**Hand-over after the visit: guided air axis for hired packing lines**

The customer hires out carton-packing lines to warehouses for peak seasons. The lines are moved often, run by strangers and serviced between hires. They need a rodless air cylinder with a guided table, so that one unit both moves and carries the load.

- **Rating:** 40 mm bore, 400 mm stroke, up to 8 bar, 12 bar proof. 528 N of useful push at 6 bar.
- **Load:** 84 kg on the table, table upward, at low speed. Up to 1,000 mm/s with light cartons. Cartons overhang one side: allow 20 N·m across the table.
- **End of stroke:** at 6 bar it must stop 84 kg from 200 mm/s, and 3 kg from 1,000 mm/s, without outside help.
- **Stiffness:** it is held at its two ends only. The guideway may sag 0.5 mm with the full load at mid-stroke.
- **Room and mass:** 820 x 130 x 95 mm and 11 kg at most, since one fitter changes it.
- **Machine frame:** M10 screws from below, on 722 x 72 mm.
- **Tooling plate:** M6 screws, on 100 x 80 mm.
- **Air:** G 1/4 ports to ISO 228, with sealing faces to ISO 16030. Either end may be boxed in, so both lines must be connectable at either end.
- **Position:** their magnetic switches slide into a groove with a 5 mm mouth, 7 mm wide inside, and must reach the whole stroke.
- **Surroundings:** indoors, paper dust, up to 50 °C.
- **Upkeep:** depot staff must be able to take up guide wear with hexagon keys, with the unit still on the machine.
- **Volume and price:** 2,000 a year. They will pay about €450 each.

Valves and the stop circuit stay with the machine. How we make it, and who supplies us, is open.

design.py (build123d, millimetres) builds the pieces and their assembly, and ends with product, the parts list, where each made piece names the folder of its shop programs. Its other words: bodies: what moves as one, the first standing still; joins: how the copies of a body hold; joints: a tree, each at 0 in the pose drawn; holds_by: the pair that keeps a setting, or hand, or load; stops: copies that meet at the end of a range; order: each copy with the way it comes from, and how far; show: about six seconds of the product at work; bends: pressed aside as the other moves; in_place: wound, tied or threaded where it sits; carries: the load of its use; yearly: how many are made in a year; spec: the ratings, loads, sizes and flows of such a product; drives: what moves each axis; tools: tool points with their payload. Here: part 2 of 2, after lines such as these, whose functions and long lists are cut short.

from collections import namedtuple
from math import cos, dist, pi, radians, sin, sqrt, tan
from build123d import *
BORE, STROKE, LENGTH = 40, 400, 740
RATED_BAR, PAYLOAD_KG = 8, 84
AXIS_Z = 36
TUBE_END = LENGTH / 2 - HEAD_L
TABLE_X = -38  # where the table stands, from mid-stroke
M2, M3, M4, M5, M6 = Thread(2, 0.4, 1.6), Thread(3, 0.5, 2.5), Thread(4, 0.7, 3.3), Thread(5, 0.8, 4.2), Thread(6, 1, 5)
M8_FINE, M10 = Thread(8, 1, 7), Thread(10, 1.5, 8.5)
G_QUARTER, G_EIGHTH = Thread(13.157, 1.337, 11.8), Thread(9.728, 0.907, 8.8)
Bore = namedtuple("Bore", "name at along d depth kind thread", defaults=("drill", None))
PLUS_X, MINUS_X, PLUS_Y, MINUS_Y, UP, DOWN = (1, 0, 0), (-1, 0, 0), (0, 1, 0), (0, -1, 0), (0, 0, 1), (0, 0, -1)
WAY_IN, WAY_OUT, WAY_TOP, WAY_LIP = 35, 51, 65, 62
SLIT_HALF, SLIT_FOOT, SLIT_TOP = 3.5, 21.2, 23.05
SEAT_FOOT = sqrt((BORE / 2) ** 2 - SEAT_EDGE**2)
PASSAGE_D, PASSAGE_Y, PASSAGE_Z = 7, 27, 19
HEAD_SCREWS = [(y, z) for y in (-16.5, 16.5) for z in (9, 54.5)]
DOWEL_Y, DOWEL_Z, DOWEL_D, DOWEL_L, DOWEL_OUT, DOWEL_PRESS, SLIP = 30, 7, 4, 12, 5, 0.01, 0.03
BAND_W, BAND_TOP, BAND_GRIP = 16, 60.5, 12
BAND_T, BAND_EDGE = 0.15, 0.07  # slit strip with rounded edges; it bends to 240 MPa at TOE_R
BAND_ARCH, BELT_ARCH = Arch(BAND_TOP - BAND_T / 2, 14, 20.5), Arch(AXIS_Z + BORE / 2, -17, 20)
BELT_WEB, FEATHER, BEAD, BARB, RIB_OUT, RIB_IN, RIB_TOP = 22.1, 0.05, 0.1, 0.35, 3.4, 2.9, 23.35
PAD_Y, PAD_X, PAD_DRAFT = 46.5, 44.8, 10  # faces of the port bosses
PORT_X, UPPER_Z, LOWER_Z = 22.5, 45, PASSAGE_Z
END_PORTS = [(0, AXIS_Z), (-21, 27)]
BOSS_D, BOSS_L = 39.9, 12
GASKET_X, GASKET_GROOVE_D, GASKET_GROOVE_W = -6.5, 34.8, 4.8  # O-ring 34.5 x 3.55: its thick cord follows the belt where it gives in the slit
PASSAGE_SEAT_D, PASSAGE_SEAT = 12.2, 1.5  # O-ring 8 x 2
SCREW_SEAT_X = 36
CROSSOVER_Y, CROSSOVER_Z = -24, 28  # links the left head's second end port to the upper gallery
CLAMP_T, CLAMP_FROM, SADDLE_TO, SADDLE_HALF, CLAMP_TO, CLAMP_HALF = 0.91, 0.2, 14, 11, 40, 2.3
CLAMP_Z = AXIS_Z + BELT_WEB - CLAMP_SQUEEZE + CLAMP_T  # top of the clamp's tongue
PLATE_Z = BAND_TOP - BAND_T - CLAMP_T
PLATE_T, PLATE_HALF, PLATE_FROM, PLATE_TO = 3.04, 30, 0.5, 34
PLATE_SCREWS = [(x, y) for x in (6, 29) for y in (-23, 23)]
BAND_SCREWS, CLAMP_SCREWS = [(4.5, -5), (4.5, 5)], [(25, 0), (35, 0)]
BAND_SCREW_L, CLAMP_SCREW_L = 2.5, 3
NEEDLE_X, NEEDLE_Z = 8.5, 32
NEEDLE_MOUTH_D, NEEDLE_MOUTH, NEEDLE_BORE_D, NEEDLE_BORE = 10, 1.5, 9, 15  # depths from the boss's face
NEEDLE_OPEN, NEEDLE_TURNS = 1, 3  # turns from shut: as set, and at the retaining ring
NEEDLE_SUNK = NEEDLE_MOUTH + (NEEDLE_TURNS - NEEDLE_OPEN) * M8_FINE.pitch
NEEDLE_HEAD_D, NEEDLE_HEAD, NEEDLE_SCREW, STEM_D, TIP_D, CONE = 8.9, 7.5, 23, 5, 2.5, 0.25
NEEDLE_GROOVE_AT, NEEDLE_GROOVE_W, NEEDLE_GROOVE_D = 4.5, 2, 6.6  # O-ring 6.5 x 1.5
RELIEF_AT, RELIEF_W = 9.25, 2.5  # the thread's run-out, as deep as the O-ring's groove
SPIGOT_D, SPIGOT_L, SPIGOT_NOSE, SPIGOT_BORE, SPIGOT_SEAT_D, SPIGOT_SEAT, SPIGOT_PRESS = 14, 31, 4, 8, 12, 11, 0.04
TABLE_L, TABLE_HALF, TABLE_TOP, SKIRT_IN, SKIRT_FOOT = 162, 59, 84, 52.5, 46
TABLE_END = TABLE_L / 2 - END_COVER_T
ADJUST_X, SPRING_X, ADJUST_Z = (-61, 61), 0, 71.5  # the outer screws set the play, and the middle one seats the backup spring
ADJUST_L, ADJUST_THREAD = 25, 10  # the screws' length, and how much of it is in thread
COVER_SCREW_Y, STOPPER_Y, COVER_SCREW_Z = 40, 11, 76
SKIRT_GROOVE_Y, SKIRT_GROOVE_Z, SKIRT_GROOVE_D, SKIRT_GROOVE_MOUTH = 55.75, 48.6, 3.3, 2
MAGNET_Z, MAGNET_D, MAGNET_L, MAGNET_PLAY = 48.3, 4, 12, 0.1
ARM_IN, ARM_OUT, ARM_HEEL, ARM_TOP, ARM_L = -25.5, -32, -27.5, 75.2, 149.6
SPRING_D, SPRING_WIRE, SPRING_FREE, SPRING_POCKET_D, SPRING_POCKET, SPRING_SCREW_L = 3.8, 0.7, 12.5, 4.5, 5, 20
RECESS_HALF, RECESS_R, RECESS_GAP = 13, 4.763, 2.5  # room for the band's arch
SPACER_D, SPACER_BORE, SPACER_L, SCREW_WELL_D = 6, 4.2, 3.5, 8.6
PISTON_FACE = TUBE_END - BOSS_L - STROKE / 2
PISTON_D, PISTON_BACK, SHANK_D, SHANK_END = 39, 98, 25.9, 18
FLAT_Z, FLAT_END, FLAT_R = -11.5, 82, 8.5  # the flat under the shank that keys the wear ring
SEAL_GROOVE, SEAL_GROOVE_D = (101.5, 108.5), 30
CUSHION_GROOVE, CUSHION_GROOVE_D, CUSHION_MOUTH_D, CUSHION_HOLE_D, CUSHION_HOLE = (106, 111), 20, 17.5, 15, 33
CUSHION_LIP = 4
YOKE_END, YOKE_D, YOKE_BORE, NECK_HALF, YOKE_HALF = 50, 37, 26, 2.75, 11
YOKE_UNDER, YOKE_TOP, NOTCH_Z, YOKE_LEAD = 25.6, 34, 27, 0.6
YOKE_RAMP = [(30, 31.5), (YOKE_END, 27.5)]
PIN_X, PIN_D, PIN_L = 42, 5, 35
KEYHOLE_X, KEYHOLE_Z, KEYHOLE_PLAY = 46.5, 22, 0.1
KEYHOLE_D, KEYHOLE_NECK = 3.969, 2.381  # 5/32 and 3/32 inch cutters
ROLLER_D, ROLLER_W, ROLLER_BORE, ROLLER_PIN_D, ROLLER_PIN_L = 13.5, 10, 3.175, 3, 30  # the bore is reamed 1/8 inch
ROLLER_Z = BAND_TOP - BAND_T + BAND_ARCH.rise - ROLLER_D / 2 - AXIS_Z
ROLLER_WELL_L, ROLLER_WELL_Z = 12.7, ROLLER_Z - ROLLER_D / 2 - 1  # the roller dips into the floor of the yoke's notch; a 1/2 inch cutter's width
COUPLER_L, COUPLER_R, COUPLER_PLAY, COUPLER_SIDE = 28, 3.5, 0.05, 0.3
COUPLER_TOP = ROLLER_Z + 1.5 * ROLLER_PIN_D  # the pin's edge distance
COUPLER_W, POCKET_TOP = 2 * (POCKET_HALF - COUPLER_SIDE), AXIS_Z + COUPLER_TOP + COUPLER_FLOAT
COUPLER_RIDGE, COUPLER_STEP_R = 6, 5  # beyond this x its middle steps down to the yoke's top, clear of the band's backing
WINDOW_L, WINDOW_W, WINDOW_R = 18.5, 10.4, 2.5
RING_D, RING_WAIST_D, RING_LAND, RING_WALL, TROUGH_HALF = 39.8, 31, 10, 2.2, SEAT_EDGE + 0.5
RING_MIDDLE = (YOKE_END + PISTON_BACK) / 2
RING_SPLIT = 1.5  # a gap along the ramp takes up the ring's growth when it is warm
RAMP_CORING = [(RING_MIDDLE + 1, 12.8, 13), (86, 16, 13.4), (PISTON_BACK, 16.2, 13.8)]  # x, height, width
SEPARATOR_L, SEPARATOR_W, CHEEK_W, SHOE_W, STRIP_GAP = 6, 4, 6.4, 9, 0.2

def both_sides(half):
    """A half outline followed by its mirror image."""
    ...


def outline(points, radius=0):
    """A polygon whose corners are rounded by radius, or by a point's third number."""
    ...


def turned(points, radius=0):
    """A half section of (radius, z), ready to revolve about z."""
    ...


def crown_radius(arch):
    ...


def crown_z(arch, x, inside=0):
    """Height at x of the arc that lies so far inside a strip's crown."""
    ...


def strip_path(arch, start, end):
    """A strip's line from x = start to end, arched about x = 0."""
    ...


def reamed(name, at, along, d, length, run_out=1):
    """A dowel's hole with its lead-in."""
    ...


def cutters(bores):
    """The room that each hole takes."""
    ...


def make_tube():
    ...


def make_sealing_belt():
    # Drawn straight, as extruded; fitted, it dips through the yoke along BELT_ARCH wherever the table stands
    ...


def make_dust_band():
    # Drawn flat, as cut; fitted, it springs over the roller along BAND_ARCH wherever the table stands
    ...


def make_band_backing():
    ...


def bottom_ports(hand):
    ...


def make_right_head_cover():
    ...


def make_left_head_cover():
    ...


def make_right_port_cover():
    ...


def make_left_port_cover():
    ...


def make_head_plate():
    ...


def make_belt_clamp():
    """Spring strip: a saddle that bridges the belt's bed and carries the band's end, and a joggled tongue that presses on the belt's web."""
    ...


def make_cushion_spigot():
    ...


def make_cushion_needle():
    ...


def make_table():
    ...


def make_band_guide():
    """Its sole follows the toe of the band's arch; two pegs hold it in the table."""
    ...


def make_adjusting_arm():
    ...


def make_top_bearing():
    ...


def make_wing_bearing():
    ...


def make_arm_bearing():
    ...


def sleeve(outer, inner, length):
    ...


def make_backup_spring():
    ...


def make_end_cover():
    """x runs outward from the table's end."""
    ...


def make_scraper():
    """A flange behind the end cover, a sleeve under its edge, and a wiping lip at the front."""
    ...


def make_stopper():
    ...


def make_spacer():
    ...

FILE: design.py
# ---- Piston assembly ----
def yoke_section(bore=YOKE_BORE):
    neck = [(6, 16.5), (NECK_HALF, 19.3, 2), (NECK_HALF, 24.2, 1.2), (8, YOKE_UNDER, 2), (YOKE_HALF, YOKE_UNDER, 0.4), (YOKE_HALF, YOKE_TOP, 0.4)]
    with BuildSketch(mode=Mode.PRIVATE) as section:
        Circle(YOKE_D / 2)
        add(outline(both_sides(neck)))
        Circle(bore / 2, mode=Mode.SUBTRACT)
        with Locations((-3.2, 12), (3.2, 12)):  # grooves for the belt's ribs
            RectangleRounded(3, 4, 1, mode=Mode.SUBTRACT)
    return section.sketch


def yoke_crest():
    """The yoke's upper edge from one end to the other: ramp, the coupler's notch with the roller's well, ramp."""
    wall, well = COUPLER_L / 2 + COUPLER_PLAY, ROLLER_WELL_L / 2
    return both_sides([*YOKE_RAMP[::-1], (wall, YOKE_TOP), (wall, NOTCH_Z), (well, NOTCH_Z), (well, ROLLER_WELL_Z)])


def yoke_bores():
    return [b for s in (1, -1) for b in (Bore("spring pin", (s * PIN_X, -YOKE_D / 2, 0), PLUS_Y, PIN_D, YOKE_D + 0.5),
                                         Bore("piston seat", (s * YOKE_END, 0, 0), (-s, 0, 0), YOKE_BORE, YOKE_LEAD, "lead"))]


def keyhole(play=0):
    """What holds a separator in the yoke's end, as (x, z); with play, the separator's key."""
    with BuildSketch(mode=Mode.PRIVATE) as shape, Locations((KEYHOLE_X, KEYHOLE_Z)):
        Circle(KEYHOLE_D / 2 - play)
        Rectangle(YOKE_END + 1 - KEYHOLE_X, KEYHOLE_NECK - 2 * play, align=(Align.MIN, Align.CENTER))
    return shape.sketch


def make_yoke():
    with BuildPart() as yoke:
        extrude(Plane.YZ.offset(-YOKE_END) * yoke_section(), 2 * YOKE_END)
        extrude(Plane.XZ * outline([*yoke_crest(), (-YOKE_END, BORE), (YOKE_END, BORE)]), BORE, both=True, mode=Mode.SUBTRACT)
        for across in (PLUS_X, MINUS_X):
            extrude(Plane((0, 0, 0), across, (0, -across[0], 0)) * keyhole(), BORE, both=True, mode=Mode.SUBTRACT)
        add(cutters(yoke_bores()), mode=Mode.SUBTRACT)
    return yoke.part


def make_piston():
    r, shank = PISTON_D / 2, SHANK_D / 2
    profile = [(SHANK_END, 0), (SHANK_END, shank - 1), (SHANK_END + 1, shank), (PISTON_BACK, shank), (PISTON_BACK, r - 0.5), (PISTON_BACK + 0.5, r),
               (SEAL_GROOVE[0], r), (SEAL_GROOVE[0], SEAL_GROOVE_D / 2), (SEAL_GROOVE[1], SEAL_GROOVE_D / 2), (SEAL_GROOVE[1], r),
               (PISTON_FACE - 1, r), (PISTON_FACE, r - 1), (PISTON_FACE, CUSHION_MOUTH_D / 2 + 0.5), (PISTON_FACE - 0.5, CUSHION_MOUTH_D / 2),
               (CUSHION_GROOVE[1], CUSHION_MOUTH_D / 2), (CUSHION_GROOVE[1], CUSHION_GROOVE_D / 2), (CUSHION_GROOVE[0], CUSHION_GROOVE_D / 2),
               (CUSHION_GROOVE[0], 0)]
    with BuildPart() as piston:
        revolve(outline(profile), Axis.X)
        add(cutters([Bore("spigot room", (PISTON_FACE, 0, 0), MINUS_X, CUSHION_HOLE_D, CUSHION_HOLE), *piston_bores()]), mode=Mode.SUBTRACT)
        centre, radius = piston_ramp()
        with BuildSketch(Plane.XZ), Locations((0, centre)):
            Circle(radius)
        extrude(amount=SHANK_D, both=True, mode=Mode.SUBTRACT)
        with BuildSketch(Plane.XZ):
            SlotCenterPoint((0, FLAT_Z - FLAT_R), (FLAT_END, FLAT_Z - FLAT_R), 2 * FLAT_R)
        extrude(amount=SHANK_D, both=True, mode=Mode.SUBTRACT)
    return piston.part


def piston_bores():
    return [Bore("spring pin", (PIN_X, -SHANK_D / 2, 0), PLUS_Y, PIN_D, SHANK_D + 0.5)]


def piston_ramp():
    """Height of the centre, and radius, of the ramp under the belt's lips."""
    crown = crown_radius(BELT_ARCH)
    return BORE / 2 + BELT_ARCH.rise + crown, crown + BORE / 2 - SEAT_FOOT + STRIP_GAP


def wear_ring_form():
    """The wear ring's outside: two lands, a waist, the trough that leads the belt down, and the split."""
    r, waist, first, last = RING_D / 2, RING_WAIST_D / 2, YOKE_END + 0.1, PISTON_BACK - 0.1
    with BuildPart(mode=Mode.PRIVATE) as ring:
        revolve(outline([(first, 0), (first, r - 0.5), (first + 0.5, r), (first + RING_LAND, r), (first + RING_LAND + 1, waist), (last - RING_LAND - 1, waist),
                         (last - RING_LAND, r), (last - 0.5, r), (last, r - 0.5), (last, 0)]), Axis.X)
        rails = outline(both_sides([(TROUGH_HALF + 2.6, 9), (TROUGH_HALF + 2.3, 16.7), (4, 19.2)]))
        extrude(Plane.YZ.offset(first + 1) * rails, last - first - 2)
        start = -PISTON_FACE
        with BuildSketch(Plane.YZ.offset(start)):
            add(outline(both_sides([(TROUGH_HALF, 15), (TROUGH_HALF + 0.6, 36)])))
            Circle(BORE / 2 - STRIP_GAP - 0.1, mode=Mode.SUBTRACT)
        sweep(path=strip_path(BELT_ARCH._replace(z=BORE / 2), start, PISTON_FACE), mode=Mode.SUBTRACT)
        with BuildSketch():  # the ramp ends before it thins out
            Rectangle(2 * RING_MIDDLE - 4, 2 * TROUGH_HALF)
        extrude(amount=RING_D, taper=-1.5, mode=Mode.SUBTRACT)
        with BuildSketch(Plane.XY.offset(YOKE_BORE / 2 - 1)):
            Rectangle(2 * PISTON_BACK, RING_SPLIT)
        extrude(amount=r, taper=-1.5, mode=Mode.SUBTRACT)
    return ring.part


def wear_ring_hollows():
    """The keyed bore, and the corings under both lands and under the ramp."""
    with BuildPart(mode=Mode.PRIVATE) as hollows:
        with BuildSketch(Plane.YZ.offset(YOKE_END)):
            Circle(YOKE_BORE / 2 + 0.05)
        extrude(amount=PISTON_BACK - YOKE_END)
        with Locations((RING_MIDDLE, 0, FLAT_Z - 0.1)):  # the key
            Box(RING_MIDDLE, YOKE_BORE, 5, align=(Align.MAX, Align.CENTER, Align.MAX), mode=Mode.SUBTRACT)
        for x, depth in ((YOKE_END, RING_LAND - 2), (PISTON_BACK, 2 - RING_LAND)):
            with BuildSketch(Plane.YZ.offset(x)):
                Circle(RING_D / 2 - RING_WALL)
                Circle(YOKE_BORE / 2 + RING_WALL, mode=Mode.SUBTRACT)
                if depth > 0:
                    Rectangle(2 * (TROUGH_HALF + RING_WALL), RING_D, align=(Align.CENTER, Align.MIN), mode=Mode.SUBTRACT)
            extrude(amount=depth, taper=1)
        for x, height, width in RAMP_CORING:
            with BuildSketch(Plane.YZ.offset(x)):
                Rectangle(width, height, align=(Align.CENTER, Align.MIN))
        loft(ruled=True)
    return hollows.part


def make_wear_ring():
    with BuildPart() as ring:
        add(wear_ring_form())
        add(wear_ring_hollows(), mode=Mode.SUBTRACT)
    return ring.part


def make_piston_seal():
    """A U-cup with its heel on z = 0; both lips are moulded 0.4 into what they seal."""
    inner, outer, lip = SEAL_GROOVE_D / 2, BORE / 2, SEAL_GROOVE[1] - SEAL_GROOVE[0] - 0.2
    with BuildPart() as seal:
        revolve(turned([(inner, 0), (outer - 0.2, 0), (outer - 0.2, 2.5), (outer + 0.4, lip), (outer - 1, lip), (outer - 2, 2.8, 0.4), (inner + 1.8, 2.8, 0.4),
                        (inner + 0.9, lip), (inner - 0.4, lip), (inner, 2.5)]), Axis.Z)
    return seal.part


def make_cushion_seal():
    """Its lip points to the chamber: cushion pressure shuts it on the spigot, and supply air lifts it."""
    outer, rod = CUSHION_GROOVE_D / 2 + 0.2, SPIGOT_D / 2
    with BuildPart() as seal:
        revolve(turned([(rod + 0.6, 0), (outer, 0), (outer, 4.8), (outer - 1.2, 4.8), (outer - 1.3, 2), (rod + 1.3, 2), (rod + 0.65, CUSHION_LIP),
                        (rod - 0.25, CUSHION_LIP)]), Axis.Z)
    return seal.part


def make_belt_separator():
    """Its shoe lifts the band and its foot presses the belt down; it is keyed into the yoke from the side, and the slit keeps it there."""
    nose = YOKE_END + SEPARATOR_L
    top = [(x, crown_z(BAND_ARCH, x, BAND_T / 2 + STRIP_GAP) - AXIS_Z) for x in (nose, YOKE_END)]
    foot = [(x, crown_z(BELT_ARCH, x, BELT_WEB - BORE / 2 + STRIP_GAP) - AXIS_Z) for x in (YOKE_END, nose)]
    cheeks = outline([(YOKE_END + 1.5, SLIT_FOOT - 0.6), (nose - 1, SLIT_FOOT - 0.6), (nose - 1, SLIT_TOP + 0.4), (YOKE_END + 1.5, SLIT_TOP + 0.4)], 0.8)
    with BuildPart() as separator:
        extrude(Plane.XZ * outline([(*foot[0], 1), (*foot[1], 4), (*top[0], 2), top[1]]), SEPARATOR_W / 2, both=True)
        extrude(Plane.XZ * outline([(YOKE_END, YOKE_UNDER + 1), (nose, YOKE_UNDER - 1.2, 0.5), (*top[0], 2), top[1]]), SHOE_W / 2, both=True, taper=2)
        extrude(Plane.XZ * cheeks, CHEEK_W / 2, both=True, taper=1)
        extrude(Plane.XZ * keyhole(KEYHOLE_PLAY), NECK_HALF, both=True)
    return separator.part


def coupler_outline():
    with BuildSketch(mode=Mode.PRIVATE) as shape:
        RectangleRounded(COUPLER_L, COUPLER_W, COUPLER_R)
    return shape.sketch


def coupler_window():
    with BuildSketch(mode=Mode.PRIVATE) as shape:
        RectangleRounded(WINDOW_L, WINDOW_W, WINDOW_R)
    return shape.sketch


def coupler_step():
    with BuildSketch(mode=Mode.PRIVATE) as shape, Locations((COUPLER_RIDGE, 0)):
        RectangleRounded(COUPLER_L, 2 * RECESS_HALF, COUPLER_STEP_R, align=(Align.MIN, Align.CENTER))
    return shape.sketch


def coupler_bores():
    """The roller's pin is a slip fit, shut in by the wall of the table's pocket; it is pushed out through the smaller hole."""
    return [*reamed("roller pin", (0, -COUPLER_W / 2, ROLLER_Z), PLUS_Y, ROLLER_PIN_D + SLIP, ROLLER_PIN_L + 0.3),
            Bore("push-out hole", (0, COUPLER_W / 2, ROLLER_Z), MINUS_Y, 2, COUPLER_W - ROLLER_PIN_L)]


def make_coupler():
    with BuildPart() as coupler:
        extrude(Plane.XY.offset(NOTCH_Z) * coupler_outline(), COUPLER_TOP - NOTCH_Z)
        extrude(coupler_window(), COUPLER_TOP, mode=Mode.SUBTRACT)
        for across in (PLUS_X, MINUS_X):
            extrude(Plane((0, 0, YOKE_TOP), across, UP) * coupler_step(), COUPLER_TOP - YOKE_TOP, mode=Mode.SUBTRACT)
        add(cutters(coupler_bores()), mode=Mode.SUBTRACT)
    return coupler.part


def make_roller():
    return sleeve(ROLLER_D, ROLLER_BORE, ROLLER_W)


# ---- Bought parts ----
def socket_part(profile, across_flats, depth):
    """A turned shape with a hexagon socket in its top."""
    with BuildPart() as part:
        revolve(turned([(0, profile[0][1]), *profile, (0, profile[-1][1])]), Axis.Z)
        with BuildSketch(Plane.XY.offset(profile[-1][1])):
            RegularPolygon(across_flats / 2, 6, major_radius=False)
        extrude(amount=-depth, mode=Mode.SUBTRACT)
    return part.part


def screw_shank(d, length, top=0):
    tip = min(0.12 * d, 0.6)
    return [(d / 2 - tip, -length), (d / 2, tip - length), (d / 2, top)]


def make_head_screw():
    return socket_part([*screw_shank(5, 50), (4.25, 0), (4.25, 4.5), (3.85, 5)], 4, 2.75)


def make_end_cover_screw():
    return socket_part([*screw_shank(4, 10), (3.8, 0), (3.8, 0.35), (3, 1.7, 2.5), (1.55, 2.2)], 2.5, 1.3)


def make_plate_screw():
    return socket_part([*screw_shank(3, 8, -1.86), (3.36, 0)], 2, 1.3)


def set_screw(thread, length, key):
    return socket_part(screw_shank(thread.d, length), key, min(0.4 * length, 5))


def o_ring(bore, cord):
    with BuildPart() as ring:
        Torus((bore + cord) / 2, cord / 2)
    return ring.part


def pin(d, length, edge):
    with BuildPart() as part:
        Cylinder(d / 2, length, align=(Align.CENTER, Align.CENTER, Align.MIN))
        chamfer(part.edges().filter_by(GeomType.CIRCLE), edge)
    return part.part


def make_spring_pin():
    with BuildPart() as part:
        add(pin(PIN_D + 0.04, PIN_L, 0.5))
        Hole(PIN_D / 2 - 1)
        Box(PIN_D, 0.6, PIN_L, align=(Align.MIN, Align.CENTER, Align.MIN), mode=Mode.SUBTRACT)
    return part.part


def make_retaining_ring():
    with BuildPart() as ring:
        add(sleeve(NEEDLE_MOUTH_D + 0.06, 6.6, 0.3))
        with PolarLocations(NEEDLE_MOUTH_D / 2, 6):
            Hole(0.8)
    return ring.part


# ---- Places ----
def facing(at, along):
    """Puts a piece's origin at a point, with its z along a direction."""
    return Plane(at, z_dir=along).location


def on_head(hand, x, y, z, along):
    return facing((hand * (TUBE_END + x), y, z), (hand * along[0], *along[1:]))


def on_table(x, y, z, along):
    return facing((TABLE_X + x, y, z), along)


def at_end(hand, x, z=0):
    """A piece drawn for the right end, turned round for the left."""
    return Location((x, 0, z), (0, 0, 0 if hand > 0 else 180))


ENDS = (1, -1)  # right, left
PLUG_SUNK, PORT_PLUG_L, SMALL_PLUG_L = 1, 8.9, 7

if __name__ == "__main__":
    head_plate, belt_clamp, spigot, needle = make_head_plate(), make_belt_clamp(), make_cushion_spigot(), make_cushion_needle()
    backing, top_bearing, band_guide, dowel = make_band_backing(), make_top_bearing(), make_band_guide(), pin(DOWEL_D, DOWEL_L, 0.4)
    end_cover, scraper, stopper, spacer = make_end_cover(), make_scraper(), make_stopper(), make_spacer()
    piston, wear_ring, separator = make_piston(), make_wear_ring(), make_belt_separator()
    piston_seal, cushion_seal = make_piston_seal(), make_cushion_seal()
    head_screw, cover_screw, plate_screw = make_head_screw(), make_end_cover_screw(), make_plate_screw()
    band_screw, clamp_screw, adjusting_screw = set_screw(M2, BAND_SCREW_L, 0.9), set_screw(M3, CLAMP_SCREW_L, 1.5), set_screw(M5, ADJUST_L, 2.5)
    port_plug, small_plug = set_screw(G_QUARTER, PORT_PLUG_L, 6), set_screw(G_EIGHTH, SMALL_PLUG_L, 5)
    gasket, passage_ring, needle_ring = o_ring(34.5, 3.55), o_ring(8, 2), o_ring(6.5, 1.5)
    spring_pin, retaining_ring, magnet = make_spring_pin(), make_retaining_ring(), pin(MAGNET_D, MAGNET_L, 0.2)
    assembly = Compound(children=[
        Location((0, 0, 0)) * make_tube(),  # Tube-1
        Location((TUBE_END, 0, 0)) * make_right_head_cover(),  # Right head cover-1
        Location((-TUBE_END, 0, 0)) * make_left_head_cover(),  # Left head cover-1
        Location((TUBE_END, 0, 0)) * make_right_port_cover(),  # Right port cover-1
        Location((-TUBE_END, 0, 0)) * make_left_port_cover(),  # Left port cover-1
        Location((0, 0, 0)) * make_sealing_belt(),  # Sealing belt-1
        Location((0, 0, 0)) * make_dust_band(),  # Dust band-1
        *[at_end(s, 0) * backing for s in ENDS],  # Band backing
        *[at_end(s, s * TUBE_END, PLATE_Z) * head_plate for s in ENDS],  # Head plate
        *[at_end(s, s * TUBE_END) * belt_clamp for s in ENDS],  # Belt clamp
        *[on_head(s, -BOSS_L, 0, AXIS_Z, MINUS_X) * spigot for s in ENDS],  # Cushion spigot
        *[on_head(s, NEEDLE_X, NEEDLE_SUNK - PAD_Y, NEEDLE_Z, PLUS_Y) * needle for s in ENDS],  # Cushion needle
        *[on_head(s, NEEDLE_X, NEEDLE_SUNK + NEEDLE_GROOVE_AT - PAD_Y, NEEDLE_Z, PLUS_Y) * needle_ring for s in ENDS],  # Needle O-ring
        *[on_head(s, NEEDLE_X, NEEDLE_MOUTH - PAD_Y, NEEDLE_Z, MINUS_Y) * retaining_ring for s in ENDS],  # Retaining ring
        *[on_head(s, GASKET_X, 0, AXIS_Z, PLUS_X) * gasket for s in ENDS],  # Tube gasket
        *[on_head(s, PASSAGE_SEAT / 2, y, PASSAGE_Z, PLUS_X) * passage_ring for s in ENDS for y in (-PASSAGE_Y, PASSAGE_Y)],  # Passage O-ring
        *[on_head(s, DOWEL_OUT, DOWEL_Y, DOWEL_Z, MINUS_X) * dowel for s in ENDS],  # Head dowel
        *[on_head(s, SCREW_SEAT_X, y, z, PLUS_X) * head_screw for s in ENDS for y, z in HEAD_SCREWS],  # Head screw
        *[on_head(s, x, y, PLATE_Z + PLATE_T, UP) * plate_screw for s in ENDS for x, y in PLATE_SCREWS],  # Plate screw
        *[on_head(s, x, y, BAND_TOP + BAND_SCREW_L, UP) * band_screw for s in ENDS for x, y in BAND_SCREWS],  # Band screw
        *[on_head(s, x, y, CLAMP_Z + CLAMP_SCREW_L, UP) * clamp_screw for s in ENDS for x, y in CLAMP_SCREWS],  # Clamp screw
        on_head(1, PORT_X, PLUG_SUNK - PAD_Y, LOWER_Z, MINUS_Y) * port_plug,  # Port plug-1
        on_head(-1, PORT_X, PLUG_SUNK - PAD_Y, UPPER_Z, MINUS_Y) * port_plug,  # Port plug-2
        *[on_head(s, PAD_X - PLUG_SUNK, y, z, PLUS_X) * port_plug for s in ENDS for y, z in END_PORTS],  # Port plug
        *[on_head(s, PORT_X, PAD_Y - PLUG_SUNK, UPPER_Z, PLUS_Y) * small_plug for s in ENDS],  # Small plug
        *[on_head(s, PORT_X, y, 1.1 + PLUG_SUNK, DOWN) * small_plug for s in ENDS for y in bottom_ports(s)],  # Small plug
        on_head(-1, PORT_X, CROSSOVER_Y, PLATE_Z - PLUG_SUNK / 2, UP) * set_screw(M6, 6, 3),  # Crossover plug-1
        Location((TABLE_X, 0, 0)) * make_table(),  # Table-1
        Location((TABLE_X, 0, 0)) * make_adjusting_arm(),  # Adjusting arm-1
        *[at_end(s, TABLE_X, WAY_TOP) * top_bearing for s in ENDS],  # Top bearing
        Location((TABLE_X, WAY_IN, WAY_LIP), (135, 0, 0)) * make_wing_bearing(),  # Wing bearing-1
        Location((TABLE_X, -WAY_IN, WAY_LIP), (-135, 0, 0)) * make_arm_bearing(),  # Arm bearing-1
        *[at_end(s, TABLE_X) * band_guide for s in ENDS],  # Band guide
        on_table(SPRING_X, ARM_OUT + SPRING_POCKET, ADJUST_Z, MINUS_Y) * make_backup_spring(),  # Backup spring-1
        on_table(SPRING_X, ARM_OUT - ADJUST_L, ADJUST_Z, MINUS_Y) * set_screw(M5, SPRING_SCREW_L, 2.5),  # Spring screw-1
        *[on_table(x, ARM_OUT - ADJUST_L, ADJUST_Z, MINUS_Y) * adjusting_screw for x in ADJUST_X],  # Adjusting screw
        *[on_table(-MAGNET_L / 2, y, MAGNET_Z, PLUS_X) * magnet for y in (-SKIRT_GROOVE_Y, SKIRT_GROOVE_Y)],  # Magnet
        *[at_end(s, TABLE_X + s * TABLE_END) * end_cover for s in ENDS],  # End cover
        *[at_end(s, TABLE_X + s * TABLE_END) * scraper for s in ENDS],  # Scraper
        *[on_table(s * TABLE_END, y, COVER_SCREW_Z, (s, 0, 0)) * stopper for s in ENDS for y in (-STOPPER_Y, STOPPER_Y)],  # Stopper
        *[on_table(s * TABLE_END, y, COVER_SCREW_Z, (s, 0, 0)) * spacer for s in ENDS for y in (-COVER_SCREW_Y, COVER_SCREW_Y)],  # Spacer
        *[on_table(s * (TABLE_END + SPACER_L), y, COVER_SCREW_Z, (s, 0, 0)) * cover_screw for s in ENDS for y in (-COVER_SCREW_Y, COVER_SCREW_Y)],  # End cover screw
        Location((TABLE_X, 0, AXIS_Z)) * make_yoke(),  # Yoke-1
        *[at_end(s, TABLE_X, AXIS_Z) * piston for s in ENDS],  # Piston
        *[at_end(s, TABLE_X, AXIS_Z) * wear_ring for s in ENDS],  # Wear ring
        *[at_end(s, TABLE_X, AXIS_Z) * separator for s in ENDS],  # Belt separator
        *[on_table(s * SEAL_GROOVE[0], 0, AXIS_Z, (s, 0, 0)) * piston_seal for s in ENDS],  # Piston seal
        *[on_table(s * CUSHION_GROOVE[0], 0, AXIS_Z, (s, 0, 0)) * cushion_seal for s in ENDS],  # Cushion seal
        *[on_table(s * PIN_X, -PIN_L / 2, AXIS_Z, PLUS_Y) * spring_pin for s in ENDS],  # Spring pin
        Location((TABLE_X, 0, AXIS_Z)) * make_coupler(),  # Coupler-1
        on_table(0, -ROLLER_W / 2, AXIS_Z + ROLLER_Z, PLUS_Y) * make_roller(),  # Roller-1
        on_table(0, -COUPLER_W / 2, AXIS_Z + ROLLER_Z, PLUS_Y) * pin(ROLLER_PIN_D, ROLLER_PIN_L, 0.3),  # Roller pin-1
    ])


# ---- Product ----
def made(name, material, finish, **more):
    return {name: {"folder": name.lower().replace(" ", "_"), "material": material, "finish": finish, **more}}


def flush_plug(size, thread, length, grams):
    """A headless plug for parallel ports; the port's thread presses into its PTFE ring, which seals and locks it. Drawn plain"""
    return {"bought": f"hexagon socket flush plug {size} with PTFE sealing ring", "material": "steel", "finish": "nickel steel", "grams": grams,
            "threads": [{"male": True, "d": thread.d, "pitch": thread.pitch, "from": [0, 0, 0], "to": [0, 0, -length]}]}


def thrust(bar):
    """Newtons on the piston."""
    return round(bar / 10 * pi * BORE**2 / 4)


def copies(name, *numbers):
    return [f"{name}-{n}" for n in numbers]


def put(names, way_in=None, travel=30):
    return {"put": names, "from": way_in, "travel": travel} if way_in else {"put": names}


def head_steps(n, side, s):
    """Builds a head aside: n numbers its copies, s is its end."""
    return [
        {"group": f"{side} needle", "steps": [put(copies("Cushion needle", n)), put(copies("Needle O-ring", n), MINUS_Y, 10)]},
        {"group": f"{side} head", "steps": [
            put([f"{side} head cover-1"]), put(copies("Cushion spigot", n), (-s, 0, 0)), put(copies("Tube gasket", n), (-s, 0, 0), 50),
            put(copies("Passage O-ring", 2 * n - 1, 2 * n), (-s, 0, 0), 50), put([f"@{side} needle"], MINUS_Y, 50),
            put(copies("Retaining ring", n) + copies("Port plug", n), MINUS_Y), put(copies("Port plug", 2 * n + 1, 2 * n + 2), (s, 0, 0)),
            put(copies("Small plug", n), PLUS_Y), put(copies("Small plug", *((3, 4) if s > 0 else (5, 6, 7))), DOWN),
            *([] if s > 0 else [put(["Crossover plug-1"], UP)])]},
        put(copies("Head dowel", n), (s, 0, 0), 50), put([f"@{side} head"], (s, 0, 0), 100),
        put(copies("Head screw", *range(4 * n - 3, 4 * n + 1)), (s, 0, 0), 70),
        {"put": copies("Belt clamp", n), "path": [[s * (SADDLE_TO + 2), 0, 0], [0, 0, 30]]},  # laid in, then slid under the band's end
        put(copies("Head plate", n), UP), put(copies("Plate screw", *range(4 * n - 3, 4 * n + 1)), UP, 40),
        put(copies("Band screw", 2 * n - 1, 2 * n) + copies("Clamp screw", 2 * n - 1, 2 * n), UP), put([f"{side} port cover-1"], (s, 0, 0), 50),
    ]


def piston_group(n, side, s):
    return {"group": f"{side} piston", "steps": [
        put(copies("Piston", n)), put(copies("Piston seal", n), (s, 0, 0)), put(copies("Cushion seal", n), (s, 0, 0)),
        put(copies("Wear ring", n), (-s, 0, 0), 90)]}


def end_cover_steps(n, side, s, travel):
    pair = 2 * n - 1, 2 * n
    return [
        {"group": f"{side} end cover", "steps": [
            put(copies("End cover", n)), put(copies("Stopper", *pair) + copies("Spacer", *pair), (-s, 0, 0)), put(copies("Scraper", n), (-s, 0, 0))]},
        put([f"@{side} end cover"], (s, 0, 0), travel), put(copies("End cover screw", *pair), (s, 0, 0), travel),
    ]


SIDES = [(1, "Right", 1), (2, "Left", -1)]
CARRIAGE = {"Table": 1, "Adjusting arm": 1, "Top bearing": 2, "Wing bearing": 1, "Arm bearing": 1, "Backup spring": 1, "Spring screw": 1, "Adjusting screw": 2,
            "Magnet": 2, "Band guide": 2, "End cover": 2, "Scraper": 2, "Stopper": 4, "Spacer": 4, "End cover screw": 4, "Yoke": 1, "Piston": 2,
            "Wear ring": 2, "Belt separator": 2, "Piston seal": 2, "Cushion seal": 2, "Spring pin": 2, "Coupler": 1, "Roller pin": 1}
EXTRUDED, ACETAL, NITRILE, SPRING_STRIP = "aluminium 6063-T6", "acetal (POM)", "rubber NBR", "stainless spring steel 301"
TRAVEL = [-STROKE / 2 - TABLE_X, STROKE / 2 - TABLE_X]
NEEDLE_RANGE = [360 * (NEEDLE_OPEN - NEEDLE_TURNS), 360 * NEEDLE_OPEN]

product = {
    "name": "Rodless air cylinder with plain-bearing guide, 40 x 400",
    "yearly": 2000,
    "pieces": {
        **made("Tube", EXTRUDED, "anodised aluminium"),
        **made("Right head cover", "aluminium A356", "#b4b6b4 paint"),
        **made("Left head cover", "aluminium A356", "#b4b6b4 paint"),
        **made("Right port cover", "ABS", "#bcbebb plastic"),
        **made("Left port cover", "ABS", "#bcbebb plastic"),
        **made("Sealing belt", "TPU", "#27348b plastic"),
        **made("Dust band", SPRING_STRIP, "stainless steel", flexible=True),
        **made("Band backing", NITRILE, "black rubber"),
        **made("Head plate", "structural steel S355", "zinc steel"),
        **made("Belt clamp", SPRING_STRIP, "stainless steel"),
        **made("Cushion spigot", "brass C360", "brass"),
        **made("Cushion needle", "free-cutting steel 11SMnPb30", "nickel steel",
               threads=[{"male": True, "d": M8_FINE.d, "pitch": M8_FINE.pitch, "from": [0, 0, RELIEF_AT + RELIEF_W / 2], "to": [0, 0, NEEDLE_SCREW + 1]}]),
        **made("Table", EXTRUDED, "anodised aluminium"),
        **made("Adjusting arm", EXTRUDED, "anodised aluminium"),
        **made("Top bearing", ACETAL, "#3c3c3c plastic"),
        **made("Wing bearing", ACETAL, "#3c3c3c plastic"),
        **made("Arm bearing", ACETAL, "#3c3c3c plastic"),
        **made("Band guide", ACETAL, "white plastic"),
        **made("Backup spring", "stainless steel 304", "stainless steel"),
        **made("End cover", "PBT-GF30", "#a2a39d plastic"),
        **made("Scraper", NITRILE, "black rubber"),
        **made("Stopper", "free-cutting steel 11SMnPb30", "nickel steel"),
        **made("Spacer", "stainless steel 303", "stainless steel"),
        **made("Yoke", EXTRUDED, "anodised aluminium"),
        **made("Piston", "aluminium 6061-T6", "anodised aluminium"),
        **made("Wear ring", ACETAL, "white plastic"),
        **made("Belt separator", ACETAL, "white plastic"),
        **made("Piston seal", NITRILE, "black rubber"),
        **made("Cushion seal", NITRILE, "black rubber"),
        **made("Coupler", "steel C45", "blackened steel"),
        **made("Roller", ACETAL, "white plastic"),
        "Roller pin": {"bought": "ISO2338 3x30"},
        "Head dowel": {"bought": "ISO2338 4x12"},
        "Spring pin": {"bought": "slotted spring pin ISO 8752 5 x 35", "material": "spring steel", "finish": "blackened steel", "grams": 3.3},
        "Retaining ring": {"bought": "push-in retaining ring for a 10 mm bore", "material": "spring steel", "finish": "blackened steel", "grams": 0.1},
        "Needle O-ring": {"bought": "ORING 6.5x1.5", "material": NITRILE},
        "Tube gasket": {"bought": "ORING 34.5x3.55", "material": NITRILE},
        "Passage O-ring": {"bought": "ORING 8x2", "material": NITRILE},
        "Head screw": {"bought": "ISO4762 M5x50"},
        "Plate screw": {"bought": "ISO10642 M3x8"},
        "Band screw": {"bought": "ISO4026 M2x2.5 with locking patch"},
        "Clamp screw": {"bought": "ISO4026 M3x3 with locking patch"},
        "Adjusting screw": {"bought": "ISO4026 M5x25 with locking patch", "finish": "blackened steel"},
        "Spring screw": {"bought": "ISO4026 M5x20 with locking patch", "finish": "blackened steel"},
        "End cover screw": {"bought": "ISO7380 M4x10 with locking patch"},
        "Crossover plug": {"bought": "ISO4026 M6x6 precoated with sealant"},
        "Port plug": flush_plug("G1/4", G_QUARTER, PORT_PLUG_L, 7),
        "Small plug": flush_plug("G1/8", G_EIGHTH, SMALL_PLUG_L, 3),
        "Magnet": {"bought": "MAGNET 4x12"},
    },
    "bodies": {
        "frame": ["Tube-1"],
        "carriage": [name for piece, count in CARRIAGE.items() for name in copies(piece, *range(1, count + 1))],
        "roller": ["Roller-1"],
        **{f"{side.lower()} needle": copies("Cushion needle", n) + copies("Needle O-ring", n) for n, side, s in SIDES},
    },

    "joins": [
        *[join for n, side, s in SIDES for join in (
            [f"Cushion spigot-{n}", f"{side} head cover-1", "press"], [f"Retaining ring-{n}", f"{side} head cover-1", "press"],
            [f"{side} port cover-1", f"{side} head cover-1", "snap"], [f"Band backing-{n}", "Dust band-1", "glue"],
            [f"Spring pin-{n}", "Yoke-1", "press"], [f"Spring pin-{n}", f"Piston-{n}", "press"], [f"Magnet-{n}", "Table-1", "glue"],
            [f"Head dowel-{n}", "Tube-1", "press"], [f"Band guide-{n}", "Table-1", "press"])],
    ],
    "joints": [
        {"name": "stroke", "type": "slide", "on": "frame", "moves": "carriage", "at": [TABLE_X, 0, AXIS_Z], "axis": PLUS_X, "range": TRAVEL},
        {"name": "roller", "type": "hinge", "on": "carriage", "moves": "roller", "at": [TABLE_X, 0, AXIS_Z + ROLLER_Z], "axis": PLUS_Y},
        *[{"name": f"{side.lower()} cushion", "type": "screw", "on": "frame", "moves": f"{side.lower()} needle", "pitch": M8_FINE.pitch,
           "at": [s * (TUBE_END + NEEDLE_X), NEEDLE_BORE - PAD_Y, NEEDLE_Z], "axis": PLUS_Y, "range": NEEDLE_RANGE,
           "holds_by": [f"Needle O-ring-{n}", f"{side} head cover-1"]} for n, side, s in SIDES],
    ],
    "stops": [stop for n, side, s in SIDES for stop in (
        {"joint": "stroke", "at": s * STROKE / 2 - TABLE_X, "between": [f"Piston-{n}", f"{side} head cover-1"]},
        {"joint": f"{side.lower()} cushion", "at": NEEDLE_RANGE[0], "between": [f"Cushion needle-{n}", f"Retaining ring-{n}"]},
        {"joint": f"{side.lower()} cushion", "at": NEEDLE_RANGE[1], "between": [f"Cushion needle-{n}", f"{side} head cover-1"]})],
    # Both strips are clamped at their ends. The carriage bends them round the yoke and lays them back behind it, the band's backing
    # with it. That bend travels with the table and no rigid shape holds it, so they are drawn straight, as made
    "bends": [
        *[["Sealing belt-1", other] for other in ["Yoke-1", *copies("Belt separator", 1, 2), *copies("Wear ring", 1, 2), *copies("Piston", 1, 2)]],
        *[["Dust band-1", other] for other in ["Yoke-1", *copies("Belt separator", 1, 2), *copies("Band guide", 1, 2), *copies("Scraper", 1, 2)]],
    ],
    # Greatest load and greatest speed don't come together. A cushion stops 3 J at 6 bar and stays under the proof pressure of 12 bar:
    # Pressure times piston area, before friction; either piston drives, one each way
    "drives": [{"joint": "stroke", "by": ["Tube-1", "Piston-1"], "rated": thrust(6), "peak": thrust(RATED_BAR), "speed": 1000, "brake": False}],
    "tools": [{"on": "Table-1", "at": [TABLE_X, 0, TABLE_TOP], "payload_kg": PAYLOAD_KG}],
    "carries": [{"on": ["Table-1"], "newtons": round(9.81 * PAYLOAD_KG)}],
    "order": [
        put(["Tube-1"]),
        *[piston_group(*side) for side in SIDES],
        {"group": "coupler", "steps": [put(["Coupler-1"]), put(["Roller-1"], UP), put(["Roller pin-1"], MINUS_Y, 40)]},
        {"group": "arm", "steps": [put(["Adjusting arm-1"]), put(["Arm bearing-1"], PLUS_X, 160)]},
        # The trailing end cover goes on first, and keeps the bearing strips in the table as it is slid onto the ways
        {"group": "table", "steps": [
            put(["Table-1"]), put(copies("Top bearing", 1, 2) + ["Wing bearing-1"], PLUS_X, 170), put(["@arm"], PLUS_X, 170),
            put(copies("Adjusting screw", 1, 2), MINUS_Y), put(copies("Band guide", 1, 2) + copies("Magnet", 1, 2), DOWN), *end_cover_steps(*SIDES[1], 30)]},
        {"group": "band", "steps": [put(["Dust band-1"]), put(copies("Band backing", 1, 2), DOWN)]},
        # On the bench the belt is drawn through the open yoke, and the band is laid over the roller before the table covers it
        {"group": "carriage", "steps": [
            put(["Yoke-1"]), put(copies("Belt separator", 1, 2), MINUS_Y), put(["@Right piston"], PLUS_X, 50),
            put(["@Left piston"], MINUS_X, 50), put(copies("Spring pin", 1, 2), MINUS_Y, 50), {"put": ["Sealing belt-1"], "in_place": "threaded"},
            put(["@coupler"], UP), {"put": ["@band"], "in_place": "threaded"}, put(["@table"], UP, 50)]},
        put(["@carriage"], MINUS_X, LENGTH),
        put(["Backup spring-1"], MINUS_Y, 40), put(["Spring screw-1"], MINUS_Y),
        *end_cover_steps(*SIDES[0], 350),
        *[step for side in SIDES for step in head_steps(*side)],
    ],
    "show": [{"move": {"stroke": TRAVEL[1]}, "seconds": 1.8}, {"move": {"stroke": TRAVEL[0]}, "seconds": 2.8}, {"move": {"stroke": 0}, "seconds": 1.4}],
    "spec": {
        "size": [LENGTH, 2 * TABLE_HALF, TABLE_TOP], "grams": 10120,
        "mates": [["Table-1", "M6"], *[[f"{side} head cover-1", face] for n, side, s in SIDES for face in ("M10", "G1/4")]],
        "work": [{"drive": "stroke", "by": "fluid", "out": "stroke", "travel": STROKE, "newtons": round(0.7 * thrust(6)), "rated": thrust(6)}],
        "loads": [{"in": "Tube-1", "bar": RATED_BAR}, {"joint": "stroke", "newtons": thrust(RATED_BAR)}],
        # The only supply is air, 1.5 to 8 bar, at the two open side ports. Valve, switches and stop circuit belong to the host machine.
        "flows": [{"of": "air", "bar": RATED_BAR, "in": [s * (TUBE_END + PORT_X), 2 - PAD_Y, z], "out": [s * (TUBE_END - 60), 0, AXIS_Z], "bore": 5}
                  for s, z in ((1, UPPER_Z), (-1, LOWER_Z))],
    },
}
